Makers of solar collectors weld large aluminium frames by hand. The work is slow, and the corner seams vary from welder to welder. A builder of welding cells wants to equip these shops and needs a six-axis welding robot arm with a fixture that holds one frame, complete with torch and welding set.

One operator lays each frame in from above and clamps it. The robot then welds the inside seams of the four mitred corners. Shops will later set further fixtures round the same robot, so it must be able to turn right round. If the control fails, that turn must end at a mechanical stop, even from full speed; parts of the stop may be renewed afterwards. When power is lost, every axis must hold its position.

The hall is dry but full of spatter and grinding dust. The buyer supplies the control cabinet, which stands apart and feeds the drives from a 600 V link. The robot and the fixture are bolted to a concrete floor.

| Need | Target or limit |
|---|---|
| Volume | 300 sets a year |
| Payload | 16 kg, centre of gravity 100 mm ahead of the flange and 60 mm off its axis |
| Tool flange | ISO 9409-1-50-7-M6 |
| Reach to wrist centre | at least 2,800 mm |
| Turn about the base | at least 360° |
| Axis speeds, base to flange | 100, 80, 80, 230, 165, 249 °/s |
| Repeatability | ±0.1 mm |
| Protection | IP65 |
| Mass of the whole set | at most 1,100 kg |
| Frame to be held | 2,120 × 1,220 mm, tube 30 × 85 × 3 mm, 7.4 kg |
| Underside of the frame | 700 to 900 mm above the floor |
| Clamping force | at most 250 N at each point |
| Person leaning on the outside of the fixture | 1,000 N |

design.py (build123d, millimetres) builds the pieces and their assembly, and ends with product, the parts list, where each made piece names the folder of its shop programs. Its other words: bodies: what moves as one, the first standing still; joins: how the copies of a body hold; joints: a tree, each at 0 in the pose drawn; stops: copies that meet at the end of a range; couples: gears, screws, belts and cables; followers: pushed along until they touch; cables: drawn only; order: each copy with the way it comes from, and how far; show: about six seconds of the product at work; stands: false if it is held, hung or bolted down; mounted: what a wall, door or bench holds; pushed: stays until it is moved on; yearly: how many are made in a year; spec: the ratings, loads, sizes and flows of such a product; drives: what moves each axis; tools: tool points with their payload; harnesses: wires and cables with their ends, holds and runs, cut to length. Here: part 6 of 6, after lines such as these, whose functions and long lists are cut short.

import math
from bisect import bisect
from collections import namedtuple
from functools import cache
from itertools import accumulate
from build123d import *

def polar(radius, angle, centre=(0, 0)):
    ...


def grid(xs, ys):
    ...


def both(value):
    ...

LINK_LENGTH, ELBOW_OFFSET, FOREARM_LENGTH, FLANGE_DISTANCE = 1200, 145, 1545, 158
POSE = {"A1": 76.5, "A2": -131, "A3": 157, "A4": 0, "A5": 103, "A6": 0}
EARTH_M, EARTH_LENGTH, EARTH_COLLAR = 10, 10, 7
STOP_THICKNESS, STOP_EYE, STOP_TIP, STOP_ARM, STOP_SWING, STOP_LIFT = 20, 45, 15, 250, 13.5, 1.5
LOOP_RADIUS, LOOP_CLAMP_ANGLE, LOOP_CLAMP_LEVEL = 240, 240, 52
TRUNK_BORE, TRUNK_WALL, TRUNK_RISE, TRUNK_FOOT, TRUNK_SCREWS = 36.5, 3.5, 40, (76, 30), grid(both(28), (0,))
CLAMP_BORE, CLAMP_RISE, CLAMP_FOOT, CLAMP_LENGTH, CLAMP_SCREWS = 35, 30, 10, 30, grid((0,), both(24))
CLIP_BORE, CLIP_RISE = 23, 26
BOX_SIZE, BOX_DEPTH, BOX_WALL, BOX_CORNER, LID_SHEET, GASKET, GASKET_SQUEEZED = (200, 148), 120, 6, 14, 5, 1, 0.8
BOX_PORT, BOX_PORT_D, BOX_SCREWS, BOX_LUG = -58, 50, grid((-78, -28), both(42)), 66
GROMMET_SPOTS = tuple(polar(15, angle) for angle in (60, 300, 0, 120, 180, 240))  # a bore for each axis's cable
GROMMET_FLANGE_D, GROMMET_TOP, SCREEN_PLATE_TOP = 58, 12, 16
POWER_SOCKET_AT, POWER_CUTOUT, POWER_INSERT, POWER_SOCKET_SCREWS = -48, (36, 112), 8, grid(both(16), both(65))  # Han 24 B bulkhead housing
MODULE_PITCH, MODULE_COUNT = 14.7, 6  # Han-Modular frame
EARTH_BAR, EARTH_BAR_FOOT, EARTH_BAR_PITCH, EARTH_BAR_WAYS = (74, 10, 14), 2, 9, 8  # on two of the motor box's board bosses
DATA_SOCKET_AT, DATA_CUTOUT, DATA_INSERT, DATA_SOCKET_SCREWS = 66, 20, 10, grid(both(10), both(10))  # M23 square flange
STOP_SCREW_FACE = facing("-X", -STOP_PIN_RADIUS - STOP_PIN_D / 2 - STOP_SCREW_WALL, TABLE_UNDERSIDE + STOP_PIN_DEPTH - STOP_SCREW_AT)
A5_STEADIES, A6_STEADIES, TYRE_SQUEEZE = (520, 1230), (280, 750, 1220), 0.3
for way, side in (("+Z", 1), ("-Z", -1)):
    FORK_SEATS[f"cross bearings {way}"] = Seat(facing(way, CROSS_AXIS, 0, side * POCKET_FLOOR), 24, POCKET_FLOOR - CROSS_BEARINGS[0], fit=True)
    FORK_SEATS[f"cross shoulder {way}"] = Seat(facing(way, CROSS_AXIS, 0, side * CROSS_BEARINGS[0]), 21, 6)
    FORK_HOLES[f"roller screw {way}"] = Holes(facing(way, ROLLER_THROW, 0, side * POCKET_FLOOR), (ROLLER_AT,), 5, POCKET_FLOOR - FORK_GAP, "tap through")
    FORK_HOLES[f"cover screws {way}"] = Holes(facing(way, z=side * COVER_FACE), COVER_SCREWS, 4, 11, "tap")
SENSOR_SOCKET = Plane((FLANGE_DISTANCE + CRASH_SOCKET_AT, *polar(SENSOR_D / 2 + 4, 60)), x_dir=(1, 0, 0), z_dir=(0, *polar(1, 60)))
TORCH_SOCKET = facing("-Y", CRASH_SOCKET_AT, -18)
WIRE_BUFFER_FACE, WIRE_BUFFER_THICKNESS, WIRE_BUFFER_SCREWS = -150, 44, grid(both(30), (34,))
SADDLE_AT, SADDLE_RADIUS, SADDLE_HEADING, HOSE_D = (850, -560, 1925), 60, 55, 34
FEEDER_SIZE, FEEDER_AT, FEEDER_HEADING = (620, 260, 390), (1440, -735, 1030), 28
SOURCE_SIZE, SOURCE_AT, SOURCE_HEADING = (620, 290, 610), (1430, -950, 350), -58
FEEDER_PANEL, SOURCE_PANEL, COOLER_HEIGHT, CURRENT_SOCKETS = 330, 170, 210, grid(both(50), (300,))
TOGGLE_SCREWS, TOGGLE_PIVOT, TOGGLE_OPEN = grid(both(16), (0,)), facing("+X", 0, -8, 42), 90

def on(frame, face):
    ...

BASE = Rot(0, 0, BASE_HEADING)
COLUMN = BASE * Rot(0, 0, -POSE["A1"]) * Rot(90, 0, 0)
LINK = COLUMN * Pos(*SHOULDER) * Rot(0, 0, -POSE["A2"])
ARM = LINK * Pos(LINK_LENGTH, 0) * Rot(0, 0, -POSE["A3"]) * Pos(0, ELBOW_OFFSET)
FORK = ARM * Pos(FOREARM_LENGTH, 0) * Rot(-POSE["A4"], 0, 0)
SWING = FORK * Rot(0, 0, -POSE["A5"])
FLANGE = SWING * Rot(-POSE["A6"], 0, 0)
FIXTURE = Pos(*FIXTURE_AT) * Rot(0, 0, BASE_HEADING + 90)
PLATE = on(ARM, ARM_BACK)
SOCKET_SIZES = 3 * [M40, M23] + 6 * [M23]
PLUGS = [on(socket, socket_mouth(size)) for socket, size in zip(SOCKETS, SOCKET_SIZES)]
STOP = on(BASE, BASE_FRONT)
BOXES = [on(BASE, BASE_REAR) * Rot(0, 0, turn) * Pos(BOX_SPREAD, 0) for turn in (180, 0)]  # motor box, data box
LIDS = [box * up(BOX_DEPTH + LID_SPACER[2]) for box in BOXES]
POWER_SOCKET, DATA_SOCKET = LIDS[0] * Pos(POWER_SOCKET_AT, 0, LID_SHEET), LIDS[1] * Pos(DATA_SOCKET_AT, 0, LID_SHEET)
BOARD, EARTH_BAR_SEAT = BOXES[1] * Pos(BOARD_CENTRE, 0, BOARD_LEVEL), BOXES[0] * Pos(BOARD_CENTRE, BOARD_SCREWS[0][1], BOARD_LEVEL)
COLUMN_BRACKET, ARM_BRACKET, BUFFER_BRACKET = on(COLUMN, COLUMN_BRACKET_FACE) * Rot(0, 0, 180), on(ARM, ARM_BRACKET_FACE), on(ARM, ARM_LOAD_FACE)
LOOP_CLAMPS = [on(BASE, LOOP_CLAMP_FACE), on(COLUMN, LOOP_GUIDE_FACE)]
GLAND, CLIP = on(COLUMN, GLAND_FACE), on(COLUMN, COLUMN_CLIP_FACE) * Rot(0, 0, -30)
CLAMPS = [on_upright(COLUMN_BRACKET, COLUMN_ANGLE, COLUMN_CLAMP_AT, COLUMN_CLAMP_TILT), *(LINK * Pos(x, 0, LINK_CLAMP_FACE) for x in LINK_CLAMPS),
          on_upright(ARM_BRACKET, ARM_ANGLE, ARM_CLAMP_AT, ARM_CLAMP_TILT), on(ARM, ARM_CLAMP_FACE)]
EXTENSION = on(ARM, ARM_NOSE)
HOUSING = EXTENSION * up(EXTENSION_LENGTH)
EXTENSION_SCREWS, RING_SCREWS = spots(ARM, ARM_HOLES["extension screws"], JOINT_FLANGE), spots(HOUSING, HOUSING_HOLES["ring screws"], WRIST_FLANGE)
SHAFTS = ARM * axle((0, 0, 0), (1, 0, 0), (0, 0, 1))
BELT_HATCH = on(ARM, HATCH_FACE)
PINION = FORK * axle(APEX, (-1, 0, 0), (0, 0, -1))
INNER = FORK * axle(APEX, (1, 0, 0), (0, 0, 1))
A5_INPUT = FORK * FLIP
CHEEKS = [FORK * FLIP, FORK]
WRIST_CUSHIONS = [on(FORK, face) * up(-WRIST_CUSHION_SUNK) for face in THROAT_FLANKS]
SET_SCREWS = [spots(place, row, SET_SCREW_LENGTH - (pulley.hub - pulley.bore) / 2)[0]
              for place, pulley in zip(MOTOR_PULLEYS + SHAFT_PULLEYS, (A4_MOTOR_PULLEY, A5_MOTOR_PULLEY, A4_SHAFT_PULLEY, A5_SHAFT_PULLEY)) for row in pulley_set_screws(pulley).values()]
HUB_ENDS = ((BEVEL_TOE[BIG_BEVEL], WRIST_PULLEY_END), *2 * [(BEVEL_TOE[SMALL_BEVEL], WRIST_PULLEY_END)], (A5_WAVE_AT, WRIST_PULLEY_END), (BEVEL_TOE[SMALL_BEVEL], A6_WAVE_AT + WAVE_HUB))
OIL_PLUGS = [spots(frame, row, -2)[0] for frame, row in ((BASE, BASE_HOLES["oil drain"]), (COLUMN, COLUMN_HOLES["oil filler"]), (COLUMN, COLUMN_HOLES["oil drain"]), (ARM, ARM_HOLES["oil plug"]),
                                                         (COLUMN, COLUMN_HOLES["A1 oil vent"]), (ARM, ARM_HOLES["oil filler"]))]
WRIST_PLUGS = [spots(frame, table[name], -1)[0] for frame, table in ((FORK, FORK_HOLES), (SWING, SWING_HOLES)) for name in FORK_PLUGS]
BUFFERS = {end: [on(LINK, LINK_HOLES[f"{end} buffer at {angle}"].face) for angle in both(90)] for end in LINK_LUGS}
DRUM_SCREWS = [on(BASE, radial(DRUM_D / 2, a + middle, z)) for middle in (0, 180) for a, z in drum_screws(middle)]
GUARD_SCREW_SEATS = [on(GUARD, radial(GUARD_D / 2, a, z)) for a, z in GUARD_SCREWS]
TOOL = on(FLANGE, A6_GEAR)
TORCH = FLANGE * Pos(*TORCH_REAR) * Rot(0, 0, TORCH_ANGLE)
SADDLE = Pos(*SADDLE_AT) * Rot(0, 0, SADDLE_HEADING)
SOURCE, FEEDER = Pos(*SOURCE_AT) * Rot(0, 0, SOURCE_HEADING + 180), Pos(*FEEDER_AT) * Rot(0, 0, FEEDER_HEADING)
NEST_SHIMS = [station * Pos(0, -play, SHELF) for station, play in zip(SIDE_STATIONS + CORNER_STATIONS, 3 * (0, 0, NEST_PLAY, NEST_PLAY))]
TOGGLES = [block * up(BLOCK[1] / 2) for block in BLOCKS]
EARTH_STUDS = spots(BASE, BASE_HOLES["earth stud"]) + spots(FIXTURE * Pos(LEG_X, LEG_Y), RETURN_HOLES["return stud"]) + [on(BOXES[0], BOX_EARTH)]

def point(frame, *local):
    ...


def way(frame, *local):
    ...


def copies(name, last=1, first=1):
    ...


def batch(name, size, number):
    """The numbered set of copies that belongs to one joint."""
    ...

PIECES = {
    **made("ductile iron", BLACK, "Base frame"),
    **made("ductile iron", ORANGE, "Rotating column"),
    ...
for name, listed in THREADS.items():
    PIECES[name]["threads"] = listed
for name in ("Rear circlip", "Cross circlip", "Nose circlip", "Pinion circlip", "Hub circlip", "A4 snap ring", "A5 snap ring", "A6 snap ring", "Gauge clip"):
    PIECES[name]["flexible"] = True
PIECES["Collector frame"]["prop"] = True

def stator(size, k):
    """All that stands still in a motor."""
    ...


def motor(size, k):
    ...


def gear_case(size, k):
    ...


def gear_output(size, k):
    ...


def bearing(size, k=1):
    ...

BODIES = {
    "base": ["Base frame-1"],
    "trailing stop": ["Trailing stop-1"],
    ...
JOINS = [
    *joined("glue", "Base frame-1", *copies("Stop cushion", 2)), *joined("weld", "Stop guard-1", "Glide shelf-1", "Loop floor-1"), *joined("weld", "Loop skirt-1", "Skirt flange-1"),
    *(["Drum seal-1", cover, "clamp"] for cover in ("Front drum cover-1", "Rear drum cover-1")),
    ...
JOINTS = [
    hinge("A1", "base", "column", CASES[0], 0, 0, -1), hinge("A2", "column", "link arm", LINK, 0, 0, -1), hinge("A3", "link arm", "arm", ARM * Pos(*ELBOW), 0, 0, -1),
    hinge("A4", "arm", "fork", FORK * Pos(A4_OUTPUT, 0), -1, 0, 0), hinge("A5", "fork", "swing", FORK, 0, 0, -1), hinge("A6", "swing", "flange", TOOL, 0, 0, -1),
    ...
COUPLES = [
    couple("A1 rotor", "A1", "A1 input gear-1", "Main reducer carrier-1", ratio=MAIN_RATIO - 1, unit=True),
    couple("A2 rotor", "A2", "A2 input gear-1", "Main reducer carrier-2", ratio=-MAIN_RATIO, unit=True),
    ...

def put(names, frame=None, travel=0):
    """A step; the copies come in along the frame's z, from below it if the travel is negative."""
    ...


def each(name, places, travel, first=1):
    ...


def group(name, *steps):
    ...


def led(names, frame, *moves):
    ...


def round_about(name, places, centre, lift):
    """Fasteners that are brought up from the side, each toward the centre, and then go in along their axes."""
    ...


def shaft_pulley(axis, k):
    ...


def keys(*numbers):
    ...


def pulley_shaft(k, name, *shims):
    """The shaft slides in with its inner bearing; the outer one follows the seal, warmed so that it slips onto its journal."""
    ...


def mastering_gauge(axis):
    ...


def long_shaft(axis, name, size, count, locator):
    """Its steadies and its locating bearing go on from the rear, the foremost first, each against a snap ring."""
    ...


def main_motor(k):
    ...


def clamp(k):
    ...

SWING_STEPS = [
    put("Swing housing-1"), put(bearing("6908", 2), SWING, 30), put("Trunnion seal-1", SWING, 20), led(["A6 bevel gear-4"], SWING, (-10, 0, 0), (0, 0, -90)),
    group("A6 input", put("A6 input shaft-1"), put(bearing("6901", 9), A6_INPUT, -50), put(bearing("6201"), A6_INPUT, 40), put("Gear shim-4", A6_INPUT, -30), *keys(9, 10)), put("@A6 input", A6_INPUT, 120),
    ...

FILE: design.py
WRIST_STEPS = [
    put("Wrist fork-1"), put("Seal sleeve-1", PINION, 20), *each("Wrist oil plug", WRIST_PLUGS[:2], 20), *each("Wrist cushion", WRIST_CUSHIONS, 20),
    group("inner shaft", put("A6 inner shaft-1"), put("A6 snap ring-6", INNER, 70), *keys(11), put("A6 bevel gear-1", INNER, 40), put("Gear shim-5", INNER, 20), put(bearing("6900"), INNER, 20),
          put("Hub circlip-11", INNER, 10)), put("@inner shaft", PINION, 125),
    *(step for k, gear in ((2, "A6 bevel gear-2"), (1, "A5 bevel gear-1")) for step in (
        put(gear, PINION, 210), *pulley_shaft(k, f"Cross shaft-{k}", f"Gear shim-{k}"), led([f"Hub circlip-{2 * k - 1}"], CHEEKS[k - 1], (0, 0, 9 - HUB_ENDS[k - 1][0]), (-180, 0, 0)))),
    group("pinion", put("A5 pinion shaft-1"), put("Inner seal-1", PINION, -20), put(bearing("6801", 2), PINION, -20), put(bearing("6804", 1), PINION, 120),
          group("cartridge", put("Bearing cartridge-1"), put("Pinion seal-1", PINION, 20)), put("@cartridge", PINION, 120), put(bearing("6804", 2), PINION, 110), put("Pinion circlip-1", PINION, 100)),
    put("Cartridge shim-1", PINION, 140), put("@pinion", PINION, 160), put("Cartridge shim-2", PINION, 120),
    put(["Wrist reducer case-1", "Wrist flexspline-1", "A4 wave generator-1"], PINION, 130), put(batch("Wrist case screw", 12, 1), PINION, 50),
    group("swing", *SWING_STEPS), put("@swing", INNER, 150),
    group("A5 input", put("Input carrier-1"), *pulley_shaft(4, "A5 input shaft-1")), put("@A5 input", A5_INPUT, 75), put("Hub circlip-7", FORK, 120),
    group("trunnion", put("Trunnion-1"), *pulley_shaft(3, "Cross shaft-3", "Gear shim-3"), put("A6 bevel gear-3", FORK, -30), put("Hub circlip-5", FORK, -10)),
    put("@trunnion", FORK, 90), put(copies("Trunnion screw", 6), FORK, 40), put(copies("A5 output screw", 8), FORK, -45),
    *(step for k, (cheek, clips) in enumerate(zip(CHEEKS, ((2, 8), (4, 6))), 1) for step in (
        put(f"Wrist pulley-{k}", cheek, 25), put(f"Wrist belt-{k}", cheek, 25), put(f"Wrist pulley-{k + 2}", cheek, 25), put([f"Hub circlip-{n}" for n in clips], cheek, 10),
        put([f"Roller eccentric-{k}", f"Tension roller-{k}"], cheek, 25), put(f"Roller screw-{k}", cheek, 35),
        put(f"Fork gasket-{k}", cheek, 10), put(f"Fork cover-{k}", cheek, 10), put(batch("Fork cover screw", 7, k), cheek, 20))),
    group("wrist housing", put("Wrist housing-1"), put("Wrist seal-1", HOUSING, 20)), put("@wrist housing", HOUSING, -120), put(copies("A4 output screw", 8), HOUSING, -60), *mastering_gauge(4)]
# One spline is engaged at a time, by hand and turning the shaft: the wrist's on the A4 tube, then the A5 tube's and the A6 rod's from the rear.
ARM_STEPS = [
    put("Arm housing-1"), put(["Dowel-1", "Diamond pin-1"], PLATE, 20), put("Dowel-2", EXTENSION, 20), put("Oil plug-4", OIL_PLUGS[3], 20), put("Oil plug-6", OIL_PLUGS[5], 20),
    group("A3 reducer", put([*gear_case("Elbow", 1), *gear_output("Elbow", 1)]), put("Elbow O-ring-1", ARM, -150)), put("@A3 reducer", ARM, 260), put(copies("Elbow case screw", 16), ARM, 120),
    put(bearing("6008"), SHAFTS, -100), put("Rear circlip-1", SHAFTS, -90),
    group("A4 shaft", put("A4 drive tube-1"), put("A4 sleeve-1", SHAFTS, 30), put("A4 snap ring-3", SHAFTS, -620), put(bearing("6908"), SHAFTS, -620), put("A4 snap ring-2", SHAFTS, -50)),
    put("@A4 shaft", SHAFTS, 630), put("A4 snap ring-1", SHAFTS, -90),
    put("Arm extension-1", EXTENSION, 880), *round_about("Extension screw", EXTENSION_SCREWS, EXTENSION, 45), put("Dowel-3", EXTENSION, 20),
    group("wrist", *WRIST_STEPS), put("@wrist", HOUSING, 70), *round_about("Wrist ring screw", RING_SCREWS, HOUSING, 30),
    *long_shaft("A5", "A5 drive tube-1", "6705", len(A5_STEADIES), "6805"), *shaft_pulley("A4", 1), *long_shaft("A6", "A6 drive rod-1", "6701", len(A6_STEADIES), "6801"), *shaft_pulley("A5", 2),
    put("Coupling-1", SHAFTS, -40), put("Motor plate-1", PLATE, 50), put(copies("Plate screw", 7), PLATE, 50),
    *(step for k in (1, 2) for step in (
        group(f"A{k + 3} motor", put(motor("Wrist", k)), put(f"A{k + 3} motor pulley-1", PLATE, -50), *each("Set screw", SET_SCREWS[2 * k - 2:2 * k], 20, 2 * k - 1)), put(f"@A{k + 3} motor", PLATE, 100))),
    put(copies("Belt motor washer", 8), PLATE, 200), put(copies("Belt motor screw", 8), PLATE, 200), put(motor("Wrist", 3), PLATE, 60), put(copies("Wrist motor screw", 4), PLATE, 200),
    put("Belt hatch-1", BELT_HATCH, 10), put(copies("Hatch screw", 4), BELT_HATCH, 20), put("Port plug-1", ARM, -20),
    group("arm bracket", put("Arm bracket-1"), *clamp(4)), put("@arm bracket", ARM_BRACKET, 30), put(copies("Bracket screw", 4, 3), ARM_BRACKET, 30), *clamp(5)]
FIXTURE_STEPS = [
    put("Leg-1"), put("End brace-1", FIXTURE, -250), put("Leg-2", FIXTURE, 250), put(copies("Long brace", 2), FIXTURE, -250), put(copies("Leg", 4, 3), FIXTURE, 250),
    put("End brace-2", FIXTURE, -250), put(copies("Foot plate", 4), FIXTURE, -20),
    *(put(names, FIXTURE, 450) for names in (batch("Long rail", 2, 1), copies("Apron end rail", 2), copies("Cross rail", 2), copies("Rail stiffener", 2), copies("Post", 4), batch("Long rail", 2, 2),
                                             copies("Top end rail", 2), copies("Side plate", 8), copies("Corner plate", 4), "Middle plate-1"))]
ORDER = [
    put("Base frame-1"), put("Oil plug-1", OIL_PLUGS[0], 20),
    put(copies("Stop cushion", 2), STOP, 40), put("Trailing stop-1", STOP, 40), put("Pivot screw-1", STOP, 75),
    put("Trunk clamp-1", BASE, 70), put(copies("Clamp screw", 2), BASE, 80),
    group("guard", put("Stop guard-1"), put("Glide shelf-1", STOP, -100), put("Loop floor-1", BASE, -20)), put("@guard", BASE, 340), *each("Guard screw", GUARD_SCREW_SEATS, 240),
    put("Rear drum cover-1", STOP, -360), put(copies("Seam strip", 2), BASE, 360), *each("Drum screw", DRUM_SCREWS[10:], 160, 11), put("Earth stud-1", BASE, 20),
    put(copies("Connector box", 2), BOXES[0], 40), put(["Motor box grommet-1", "Data box grommet-1"], BOXES[0], 130),
    put(["Motor screen plate-1", "Data screen plate-1"], BOXES[0], 130), put(copies("Box screw", 8), BOXES[0], 150),
    put("Earth stud-3", BOXES[0], 120), put("Earth bar-1", BOXES[0], 120), put(copies("Earth bar screw", 2), BOXES[0], 120),
    put("Resolver board-1", BOARD, 120), put(copies("Board screw", 4), BOARD, 120),
    group("A1 reducer", put([*gear_case("Main", 1), *gear_output("Main", 1)]), put("Main O-ring-1", BASE, -50)), put("@A1 reducer", BASE, 60), put(batch("Main case screw", 24, 1), BASE, 110),
    put("Carrier O-ring-1", BASE, 70),
    group("column", put("Rotating column-1"), put("Stop pin-1", BASE, -80), put("Stop screw-1", on(COLUMN, STOP_SCREW_FACE), 70),
          group("skirt", put("Loop skirt-1"), put("Skirt flange-1", BASE, 20)), put("@skirt", BASE, -90), put(copies("Skirt screw", 4), BASE, -90),
          put("Carrier dowel-1", BASE, -110), *each("Oil plug", OIL_PLUGS[1:3], 20, 2),
          put("Oil plug-5", OIL_PLUGS[4], 20), put("Trunk clamp-2", BASE, -30), put(copies("Clamp screw", 16, 15), BASE, -70),
          put("Conduit gland-1", BASE, 30), put(copies("Clamp screw", 4, 3), BASE, 40), put("Cable clip-1", CLIP, 20), put("Column bracket-1", BASE, 30), put(copies("Bracket screw", 2), BASE, 30), *clamp(1)),
    put("@column", BASE, 180), put(batch("Main carrier screw", 12, 1), BASE, 480), *main_motor(1), *mastering_gauge(1),
    group("A2 reducer", put([*gear_case("Main", 2), *gear_output("Main", 2)]), put("Main O-ring-2", LINK, -120)), put("@A2 reducer", LINK, 200), put(batch("Main case screw", 24, 2), LINK, 110),
    *main_motor(2), put("Carrier O-ring-2", LINK, 10),
    group("link arm", put("Link arm-1"), put(copies("Carrier dowel", 3, 2), LINK, -30), *each("Shoulder buffer", BUFFERS["shoulder"], 20), *each("Elbow buffer", BUFFERS["elbow"], 20), *clamp(2), *clamp(3)),
    put("@link arm", LINK, 80), put(copies("Shoulder washer", 12), LINK, 170), put(batch("Main carrier screw", 12, 2), LINK, 230), *mastering_gauge(2),
    group("arm", *ARM_STEPS, put("Carrier O-ring-3", LINK, 10)), put("@arm", LINK, -60), put(copies("Elbow washer", 12), LINK, 130), put(copies("Elbow carrier screw", 12), LINK, 190),
    *main_motor(3), *mastering_gauge(3),
    put(["Shoulder cover-1", "Elbow cover-1"], LINK, 20), put(copies("Link cover screw", 12), LINK, 20),
    *each("Main power plug", PLUGS[:6:2], 20), *each("Wrist power plug", PLUGS[6::2], 14), *each("Resolver plug", PLUGS[1::2], 14),
    put(copies("Lid gasket", 2), BOXES[0], 10), put(copies("Lid spacer", 12), BOXES[0], 10),
    group("motor lid", put("Motor box lid-1"), put("Power socket-1", LIDS[0], 20), put(copies("Power socket screw", 4), LIDS[0], 40)), put("@motor lid", LIDS[0], 20),
    group("data lid", put("Data box lid-1"), put("Data socket-1", LIDS[1], 20), put(copies("Data socket screw", 4), LIDS[1], 40)), put("@data lid", LIDS[1], 20), put(copies("Lid screw", 12), LIDS[0], 20),
    put("Front drum cover-1", STOP, 420), *each("Drum screw", DRUM_SCREWS[:10], 160), {"put": ["Drum seal-1"], "in_place": "wound"},
    put("Collision sensor-1", TOOL, 20), put(copies("Sensor screw", 4), TOOL, 120),
    group("torch", put(["Torch-1", "Gas nozzle-1"]), group("torch bracket", put("Torch bracket-1"), put([*copies("Dowel", 6, 5), *copies("Diamond pin", 3, 2)], FLANGE, 20)),
          put("@torch bracket", FLANGE, -20), put(batch("Torch screw", 2, 2), FLANGE, -30)),
    put("@torch", FLANGE, -60), put(batch("Torch screw", 2, 1), FLANGE, -30),
    put("Buffer bracket-1", BUFFER_BRACKET, 20), put(copies("Bracket screw", 8, 5), BUFFER_BRACKET, 30), put("Wire buffer-1", ARM, -20), put(copies("Bracket screw", 10, 9), ARM, 30),
    group("fixture", *FIXTURE_STEPS), put("@fixture", FIXTURE, 50), put("Earth stud-2", FIXTURE, 20), put(copies("Tie bar", 2), FIXTURE, 450), put(copies("Tie screw", 4), FIXTURE, 450),
    put(copies("Side shim", 8) + copies("Corner shim", 4), FIXTURE, 20), put(copies("Side block", 8) + copies("Corner block", 4), FIXTURE, 20),
    *(led(batch(name, 2, k), shim, (0, 0, -40), (0, -200, 0)) for k, shim in enumerate(NEST_SHIMS, 1) for name in ("Block washer", "Block screw")),
    put("Collector frame-1", FIXTURE, 100),  # in use it is laid in last, under open clamps
    put(copies("Toggle clamp", 12) + copies("Toggle lever", 12) + copies("Toggle grip", 12), FIXTURE, 20),
    *(led(batch("Toggle screw", 2, k), toggle, (0, 0, 20), (0, -200, 0)) for k, toggle in enumerate(TOGGLES, 1)),
    put("Pallet-1", SOURCE, 50), put("Trolley-1", SOURCE, 50), led(["Welding source-1", "Source panel-1"], SOURCE, (-750, 0, 0)), put(["Wire feeder-1", "Feeder panel-1"], FEEDER, 50)]


# ---------------------------------------------------------------- wiring
# The controller stands in a cabinet of its own; its two cables end at the power socket and the data socket on the base.
# Rails:     0 to 400 V three-phase from the cabinet's six servo amplifiers (600 V link), which guard against overload and short circuit
#            and hold each motor to its axis's peak torque: at 1.375 Nm/A, 48 A for A1 and A2 (19.6 A rated) and 18 A for A3 (7.2 A rated);
#            at 1.33 Nm/A and 72% through the wrist, 2.1 A for A4 and A5 and 1.1 A for A6, which a jam then cannot overload;
#            24 V, 4.8 A for the six brakes from its brake output, which the emergency stop drops together with the drives' contactor;
#            24 V, 0.3 A for the resolver board, fused at 1 A there, which makes 12 V for the excitation and 3.3 V for the logic.
# Each axis: amplifier and brake output - power socket - screened cable (U, V, W, earth, brake pair) - power plug;
#            resolver and thermistor - resolver plug - screened cable of four pairs - J1 to J6 - converter - J7 - data socket (RS-422).
# Power socket: A1 and A2 have a 40 A module each, A3 to A6 share two of 16 A; a blank module parts these from the module of the six brakes.
# Earth:     each motor by its own core to the earth bar, and with it the casting that carries it; the earth lead joins the bar to the socket's frame and to the box;
#            the base's stud takes the cabinet's 16 mm2 bond.
# Screens:   at the motors in the plugs' shells; at the base all round in the screen plates, and on through box, lid and the sockets' metal housings.
# Collision: the sensor's break contact - crash lead - torch - two control cores of the hose packages - robot interface of the welding source -
#            interface cable - the cabinet's stop input (24 V, 10 mA), so that a blow or a broken core stops the drives and the arc.
MOTOR_CABLES = {1: (6, 19.6), 2: (6, 19.6), 3: (1.5, 7.2), 4: (0.75, 0.9), 5: (0.75, 0.9), 6: (0.75, 0.55)}  # mm2, amps at rated torque
Contacts = namedtuple("Contacts", "module x y pitch amps mm2")  # a row of crimp contacts, placed from the middle of its module
PHASE_CONTACTS = dict(enumerate((*(Contacts(module, 0, 0, 10, 40, 10) for module in (1, 2)), *(Contacts(module, 0, y, 7.5, 16, 4) for module, y in grid((3, 4), both(3.4)))), 1))
BRAKE_CONTACTS = dict(enumerate((Contacts(6, x, y, 5, 10, 2.5) for x, y in grid(both(5), (-4.2, 0, 4.2))), 1))
BRAKE_AMPS, BRAKE_MM2 = 0.8, {6: 0.75, 1.5: 1.5, 0.75: 0.75}
CABLE_KINDS = {6: {"kind": "4x6 + 2x0.75 screened robot cable", "d": 14.5},  # its brake cores lie in the gaps between the four large ones
               **{size: {"kind": f"6x{size} screened robot cable"} for size in (1.5, 0.75)}}
DATA_NETS = ("+24V", "TX+", "RX+", "GND", "TX-", "RX-")
PAIR_COLOURS = ("white", "brown", "green", "yellow", "grey", "pink", "blue", "red")
SCREEN_LEVEL, JACKET_END = (GROMMET_TOP + SCREEN_PLATE_TOP) / 2, 26


def resolver_nets(axis):
    return "EXC+", "EXC-", f"SIN{axis}+", f"SIN{axis}-", f"COS{axis}+", f"COS{axis}-", f"TEMP{axis}", "GND"


def through_grommet(axis, level):
    """A point and the outward way of an axis's cable where it passes a box's grommet."""
    x, y = GROMMET_SPOTS[axis - 1]
    return (BOX_PORT + x, y, level), (0, 0, -1)


def socket_end(row):
    at = point(POWER_SOCKET, row.x, MODULE_PITCH * (row.module - (MODULE_COUNT + 1) / 2) + row.y, -POWER_INSERT)
    return {"on": "Power socket-1", "by": "ferrule", "at": at, "out": way(POWER_SOCKET, 0, 0, -1), "row": way(POWER_SOCKET, 1, 0, 0), "pitch": row.pitch, "amps": row.amps, "mm2": row.mm2}


def earth_bar_end(place):
    at = point(EARTH_BAR_SEAT, EARTH_BAR_PITCH * (place - (EARTH_BAR_WAYS + 1) / 2), 0, EARTH_BAR[2])
    return {"on": "Earth bar-1", "by": "spring", "at": at, "out": way(EARTH_BAR_SEAT), "row": way(EARTH_BAR_SEAT, 1, 0, 0), "pitch": EARTH_BAR_PITCH}


def axis_ends(axis):
    size, number = ("Main", axis) if axis < 4 else ("Wrist", axis - 3)
    kinds = (("power", f"{size} power plug-{number}", 6), ("resolver", f"Resolver plug-{axis}", 12))
    plugs = {f"{kind} {axis}": {"on": socket, "drawn": plug, "by": f"M{SOCKET_SIZES[k].m} {pins}", "fitted_in_place": True,
                               "at": point(PLUGS[k], 0, 0, SOCKET_SIZES[k].plug_length), "out": way(PLUGS[k]), "keyed": "coded inserts and axis labels"}
             for k, ((kind, plug, pins), socket) in enumerate(zip(kinds, stator(size, number)[-2:]), 2 * axis - 2)}
    return {**plugs, f"J{axis}": {"board": "Resolver board-1", "ref": f"J{axis}", "keyed": "axis labels"},
            f"jacket {axis}": {"by": "strip", **breakout(BOXES[0], *through_grommet(axis, JACKET_END))},
            f"phases {axis}": socket_end(PHASE_CONTACTS[axis]), f"brake {axis}": socket_end(BRAKE_CONTACTS[axis]), f"earth {axis}": earth_bar_end(axis)}


def motor_cores(axis):
    """Net, end in the motor box, size, colour and amps of each core, in the order of the power plug's pins."""
    size, amps = MOTOR_CABLES[axis]
    brake = BRAKE_MM2[size]
    return ((f"A{axis} U", f"phases {axis}.1", size, "black", amps), (f"A{axis} V", f"phases {axis}.2", size, "brown", amps), (f"A{axis} PE", f"earth {axis}.1", size, "green-yellow", 0),
            (f"A{axis} BRAKE+", f"brake {axis}.1", brake, "red", BRAKE_AMPS), (f"A{axis} BRAKE-", f"brake {axis}.2", brake, "white", BRAKE_AMPS), (f"A{axis} W", f"phases {axis}.3", size, "grey", amps))


def power_cores(axis):
    return [[net, str(pin), str(pin), f"{colour} {size} mm2", amps] for pin, (net, _, size, colour, amps) in enumerate(motor_cores(axis), 1)]


def stripped_cores(axis):
    """In the motor box the cores go on without their jacket, in loops that let the lid be laid aside."""
    return [[net, end, f"jacket {axis}.{pin}", f"{size} mm2 {colour}", amps] for pin, (net, end, size, colour, amps) in enumerate(motor_cores(axis), 1)]


def axis_cables(axis):
    return [{**CABLE_KINDS[MOTOR_CABLES[axis][0]], "from": f"jacket {axis}", "to": f"power {axis}", "cores": power_cores(axis)},
            {"kind": "4x2x0.14 screened robot cable", "from": f"J{axis}", "to": f"resolver {axis}",
             "cores": [[net, str(pin), str(pin), colour, 0.06] for pin, (net, colour) in enumerate(zip(resolver_nets(axis), PAIR_COLOURS), 1)]}]


def breakout(frame, at, along):
    return {"at": point(frame, *at), "along": way(frame, *along)}


def past(frame, *places):
    return [point(frame, *place) for place in places]


def run(cover, *via):
    return {"via": list(via), "cover": cover}


THROUGH_CLAMP = (0, 0, CLAMP_RISE), (1, 0, 0)
THROUGH_TRUNK_CLAMP = (0, 0, TRUNK_RISE), (1, 0, 0)
# The loop rolls round the pedestal in a closed, greased polyurethane sleeve, in a track of floor, guard, skirt, shelf and drum.
LOOP = ((283, 93), (336, 93), (356, 135), (358, 236), (342, 336), (316, 378), (272, 378), (219, 375))  # angle and level
SERVICE_LOOP = ((10, 13, 95), (50, 13, 76), (0, 11, 58))  # along the motor box, pitch of the six loops, and height
HARNESSES = [
    {"name": "Cable set", "after": "Resolver plug-6",
     "ends": {name: end for axis in MOTOR_CABLES for name, end in axis_ends(axis).items()},
     "holds": {**{f"{kind.lower()} {hold} {axis}": {"by": f"{kind} {piece}-1", **breakout(box, *through_grommet(axis, level))}
                  for kind, box in zip(("Motor", "Data"), BOXES) for axis in MOTOR_CABLES for hold, piece, level in (("port", "box grommet", BOX_WALL), ("screen", "screen plate", SCREEN_LEVEL))},
               **{f"trunk clamp {k}": {"by": f"Trunk clamp-{k}", **breakout(place, *THROUGH_TRUNK_CLAMP)} for k, place in enumerate(LOOP_CLAMPS, 1)},
               "gland": {"by": "Conduit gland-1", **breakout(GLAND, (0, 0, 12), (0, 0, 1))},
               **{f"clamp {k}": {"by": f"Conduit clamp-{k}", **breakout(place, *THROUGH_CLAMP)} for k, place in enumerate(CLAMPS, 1)},
               "clip": {"by": "Cable clip-1", **breakout(CLIP, (0, 0, CLIP_RISE), (1, 0, 0))}},
     "runs": [*(run("sleeve", f"phases {axis}", 250, *past(BOXES[0], *((x, spread * (axis - 4), z) for x, spread, z in SERVICE_LOOP)), f"jacket {axis}") for axis in MOTOR_CABLES),
              *(run("sleeve", f"brake {axis}", 270, *past(BOXES[0], *((x + 6 * axis - 12, 44, z) for x, _, z in SERVICE_LOOP)), f"jacket {axis}") for axis in MOTOR_CABLES),
              *([f"earth {axis}", length, f"jacket {axis}"] for axis, length in enumerate((105, 90, 100, 145, 155, 155), 1)),
              *([f"jacket {axis}", JACKET_END - SCREEN_LEVEL, f"motor screen {axis}", SCREEN_LEVEL - BOX_WALL, f"motor port {axis}", length, "trunk clamp 1"]
                for axis, length in enumerate((265, 268, 262, 305, 280, 275), 1)),
              *([f"J{axis}", inside, f"data screen {axis}", SCREEN_LEVEL - BOX_WALL, f"data port {axis}", outside, *past(BASE, (-212, 0, 100), (-205, -70, 78)), "trunk clamp 1"]
                for axis, inside, outside in zip(MOTOR_CABLES, 2 * (162, 184, 207), (370, 355, 370, 360, 365, 355))),
              run("sleeve", "trunk clamp 1", 1530, *past(BASE, *((*polar(LOOP_RADIUS + 12, a), z) for a, z in LOOP)), "trunk clamp 2"), run("sleeve", "trunk clamp 2", 250, "gland"),
              ["gland", 700, *past(COLUMN, (-230, 640, 30), (-260, 725, -110), (-195, 725, -180)), "power 1"],
              ["gland", 575, *past(COLUMN, (-225, 660, 40), (-235, 765, -90), (-180, 771, -155)), "resolver 1"],
              run("braid", "gland", 590, *past(COLUMN, (-240, 595, 10), (-225, 575, -130), (-110, 520, -195)), "clip"),
              ["clip", 510, *past(COLUMN, (125, 690, -215), (160, 870, -245)), "power 2"], ["clip", 510, *past(COLUMN, (125, 690, -230), (175, 870, -285)), "resolver 2"],
              run("braid", "gland", 405, *past(COLUMN, (-205, 590, 125), (-110, 635, 225)), "clamp 1"),
              run("conduit 29", "clamp 1", 1100, *past(COLUMN, (200, 680, 380), (235, 900, 380)), "clamp 2", 324, "clamp 3",
                  1130, *past(ARM, (140, -200, 400), (110, -30, 450), (270, 30, 370)), "clamp 4", 545, *past(ARM, (333, -128, 0), (295, -85, -115), (200, -5, -122)), "clamp 5"),
              ["clamp 5", 575, *past(ARM, (-130, 15, -180), (-215, -110, -265)), "power 3"], ["clamp 5", 570, *past(ARM, (-120, 15, -200), (-200, -115, -305)), "resolver 3"],
              *(["clamp 5", length, *past(ARM, (-130, -20, -140), (x, -190, -160), (x - 10, -268, -75)), end] for length, x, end in ((715, -190, "power 4"), (755, -178, "resolver 4"))),
              *(["clamp 5", length, *past(ARM, (-120, -15, -155)), end] for length, end in ((445, "power 5"), (475, "resolver 5"))),
              ["clamp 5", 410, "power 6"], ["clamp 5", 420, "resolver 6"]],
     "wires": [wire for axis in MOTOR_CABLES for wire in stripped_cores(axis)],
     "cables": [cable for axis in MOTOR_CABLES for cable in axis_cables(axis)]},
    {"name": "Data lead", "after": "Board screw-1",
     "ends": {"J7": {"board": "Resolver board-1", "ref": "J7"},
              "socket": {"on": "Data socket-1", "by": "solder", "at": point(DATA_SOCKET, 0, 0, -DATA_INSERT), "out": way(DATA_SOCKET, 0, 0, -1), "row": way(DATA_SOCKET, 0, 1, 0), "pitch": 2.5}},
     "runs": [run("twisted", "J7", 150, *past(BOXES[1], (62, -28, 70)), "socket")],
     "wires": [[net, f"J7.{pin}", f"socket.{pin}", f"AWG24 {colour}", 0.3] for pin, (net, colour) in enumerate(zip(DATA_NETS, ("red", "green", "white", "black", "yellow", "brown")), 1)]},
    {"name": "Earth lead", "after": "Earth stud-3",
     "ends": {"box": {"on": "Earth stud-3", "by": "ring M10", "at": point(EARTH_STUDS[2], 0, 0, EARTH_COLLAR), "out": way(BOXES[0], 1, -0.3, 0), "row": way(BOXES[0])},
              "frame": {"on": "Power socket-1", "by": "ferrule", "at": point(POWER_SOCKET, 10, -51, -POWER_INSERT), "out": way(POWER_SOCKET, 0, 0, -1)},
              "bar": earth_bar_end(EARTH_BAR_WAYS - 0.5)},
     "runs": [["box", 185, *past(BOXES[0], (30, 20, 40), (62, -10, 60)), "bar"], ["bar", 200, "frame"]],
     "wires": [["PE", "box.1", "bar.2", "6 mm2 green-yellow"], ["PE", "bar.1", "frame.1", "6 mm2 green-yellow"]]},
    {"name": "Crash lead", "after": "Torch screw-1",
     "ends": {end: {"on": copy, "by": "M8 4", "at": point(on(frame, mouth)), "out": way(on(frame, mouth))}
              for end, copy, frame, mouth in (("sensor", "Collision sensor-1", FLANGE, SENSOR_SOCKET), ("torch", "Torch-1", TORCH, TORCH_SOCKET))},
     "runs": [["sensor", 130, "torch"]],
     "cables": [{"kind": "2x0.25 robot cable", "from": "sensor", "to": "torch", "cores": [["CRASH+", "1", "1", "brown", 0.01], ["CRASH", "2", "2", "white", 0.01]]}]}]

# The welding set's hose packages (current, wire, gas, water and control cores) come ready made with it and hang free, so they are only drawn;
# its mains lead and gas line belong to the hall and are left out
# Welding current: source - feeder - wire buffer - torch - arc - collector frame - shims - bare tops of the plates - fixture - stud - return lead - source.
BUFFER_MIDDLE, RETURN_LEAD_D, INTERFACE_D = WIRE_BUFFER_FACE - WIRE_BUFFER_THICKNESS / 2, 15, 12


def guide(body, frame, at, along):
    return [body, point(frame, *at), way(frame, *along)]


OVER_SADDLE = [guide("base", SADDLE, *place) for place in (((SADDLE_RADIUS, 0, 0), (0, 0, 1)), ((0, 0, SADDLE_RADIUS), (-1, 0, 0)), ((-SADDLE_RADIUS, 0, 0), (0, 0, -1)))]
HOSES = [
    {"d": HOSE_D, "finish": "black rubber", "through": [
        guide("arm", ARM, (272, -145, BUFFER_MIDDLE), (0.2, -1, 0)),
        *(guide("base", Pos(), *place) for place in (((363, -200, 951), (1, -0.6, -2)), ((596, -300, 785), (1, -0.4, 0)), ((836, -400, 981), (1, -0.5, 2.5)))),
        *OVER_SADDLE,
        *(guide("base", Pos(), *place) for place in (((754, -780, 1300), (0.1, -0.3, -1)), ((910, -880, 1125), (1, -0.3, -0.15)))),
        guide("base", FEEDER, (-FEEDER_SIZE[0] / 2 + 10, 0, 100), (1, 0, 0))]},
    {"d": 24, "finish": "black rubber", "through": [
        guide("arm", ARM, (547, 142, BUFFER_MIDDLE), (1, 0.05, 0)), guide("arm", ARM, (900, 110, 10), (1, -0.25, 0.5)), guide("arm", ARM, (1300, 10, 125), (1, -0.05, 0.1)),
        guide("swing", SWING, (20, 120, 80), (1, 0.6, -0.5)), guide("flange", TORCH, (0, 0, 0), (1, 0, 0))]},
    {"d": HOSE_D, "finish": "black rubber", "through": [  # from source to feeder
        guide("base", SOURCE, (SOURCE_SIZE[0] / 2 - 5, -105, 520), (1, 0, 0)), guide("base", Pos(), (1365, -420, 1000), (0.6, 0.3, 1)), guide("base", FEEDER, (200, FEEDER_SIZE[1] / 2 - 5, 170), (0, -1, 0))]},
    {"d": RETURN_LEAD_D, "finish": "black rubber", "through": [
        guide("base", SOURCE, (-SOURCE_SIZE[0] / 2, *CURRENT_SOCKETS[1]), (-1, 0, 0)), guide("base", SOURCE, (-450, 60, -150), (0, 0, -1)), guide("base", SOURCE, (-450, 300, RETURN_LEAD_D / 2 - SOURCE_AT[2]), (0, 1, 0)),
        guide("base", EARTH_STUDS[1], (90, 0, RETURN_LEAD_D / 2), (-1, 0, 0)), guide("base", EARTH_STUDS[1], (8, 0, RETURN_LEAD_D / 2), (-1, 0, 0))]},
    {"d": 10, "finish": "#8f8a2a plastic", "through": [  # the fixture's bond to the hall's earth
        guide("base", EARTH_STUDS[1], (0, -8, 4), (0, -1, 0)), guide("base", Pos(), (800, -1830, 5), (1, 0.3, 0)), guide("base", Pos(), (1900, -1230, 5), (1, 0.7, 0))]},
    {"d": INTERFACE_D, "finish": "black rubber", "through": [  # the robot interface's cable, with the collision contact, on its way to the cabinet
        guide("base", SOURCE, (SOURCE_SIZE[0] / 2 - 5, 105, 300), (1, 0, 0)), guide("base", SOURCE, (520, 105, 0), (0, 0, -1)),
        *(guide("base", Pos(), (x, y, INTERFACE_D / 2), (-0.2, 1, 0)) for x, y in ((950, -200), (800, 900)))]},
    {"d": HOSE_D + 10, "finish": "black rubber", "through": OVER_SADDLE},  # the saddle and the rope by which the hall's balancer holds the package up
    {"d": 5, "finish": "steel", "through": [guide("base", SADDLE, (0, 0, SADDLE_RADIUS + z), (0, 0, 1)) for z in (HOSE_D / 2, 240)]}]

SEAMS = (  # A1 to A6 over the corner, at the top of its seam, at the bottom
    ((24.1, -94.9, 107.9, -11.4, 73.1, 72), (31.1, -93.7, 120.4, -13, 61.1, 82.2), (31.1, -92.4, 121.7, -13.3, 58.5, 82.9)),
    ((15.6, -47.6, 49.1, -5.8, 98.7, 150.2), (17.8, -33.1, 39.3, -5.3, 94.2, 152.9), (17.8, -32.9, 41.4, -5.3, 92, 153.1)),
    ((-35.2, -84.9, 97.8, 11.9, 75.3, -83), (-41.7, -81.9, 108.2, 13, 63.6, -92.5), (-41.7, -80.7, 109.4, 13.3, 61.2, -93.1)))
RAISED = (POSE["A1"], -110, 115, 0, 80, 0)


def move(angles, seconds, **how):
    return {"move": {axis: round(angle - POSE[axis], 1) for axis, angle in zip(POSE, angles)}, "seconds": seconds, **how}


SHOW = [move(RAISED, 0.8), *(step for over, top, bottom in SEAMS for step in (move(over, 1.2), move(top, 0.5), move(bottom, 1, steady=True), move(over, 0.4))), move(RAISED, 1.4), move(POSE.values(), 0.8),
        *({"move": {f"toggle {k}": angle for k in range(1, len(TOGGLES) + 1)}, "seconds": 0.5} for angle in (TOGGLE_OPEN, 0))]

product = {
    "name": "Six-axis long-reach welding robot with fixture",
    "yearly": 300,
    "pieces": PIECES,
    "bodies": BODIES,
    "joins": JOINS,
    "joints": JOINTS,
    "couples": COUPLES,
    "stops": [{"joint": "trailing stop", "at": at, "between": ["Trailing stop-1", cushion]} for at, cushion in ((0, "Stop cushion-2"), (2 * STOP_SWING, "Stop cushion-1"))],
    "followers": [{"joint": "trailing stop", "between": ["Trailing stop-1", "Stop pin-1"], "pushed": True}],
    "drives": [  # A1 and A2: 27 Nm (at low speed; 15.5 at full speed) and 66 Nm at the motor, 80% through the reducer; the others: the reducer's limits
        {"joint": "A1", "by": ["Main motor stator-1", "Main motor rotor-1"], "rated": 4100, "peak": 10000, "speed": 100, "brake": True},
        {"joint": "A2", "by": ["Main motor stator-2", "Main motor rotor-2"], "rated": 4100, "peak": 10000, "speed": 80, "brake": True},
        {"joint": "A3", "by": ["Main motor stator-3", "Main motor rotor-3"], "rated": 1600, "peak": 4000, "speed": 80, "brake": True},
        {"joint": "A4", "by": ["Wrist motor stator-1", "Wrist motor rotor-1"], "rated": 87, "peak": 204, "speed": 230, "brake": True},
        {"joint": "A5", "by": ["Wrist motor stator-2", "Wrist motor rotor-2"], "rated": 87, "peak": 204, "speed": 165, "brake": True, "with": "A4"},
        {"joint": "A6", "by": ["Wrist motor stator-3", "Wrist motor rotor-3"], "rated": 52, "peak": 107, "speed": 249, "brake": True, "with": "A4"}],
    "tools": [{"on": "Tool flange-1", "at": point(FLANGE, FLANGE_DISTANCE, 0, 0), "payload_kg": 16}],
    "harnesses": HARNESSES,
    "cables": HOSES,
    "order": ORDER,
    "show": SHOW,
    "stands": False,
    "mounted": ["Base frame-1", *copies("Foot plate", 4), "Pallet-1"],  # on the hall's floor anchors; the pallet only lies on the floor
    # 700 kg for the robot; 140 for the fixture with its work and 110 for the welding gear are estimates
    "spec": {"grams": 950000, "volts": 600, "ip": 65, "mates": [["Tool flange-1", "PCD 50"]]}}
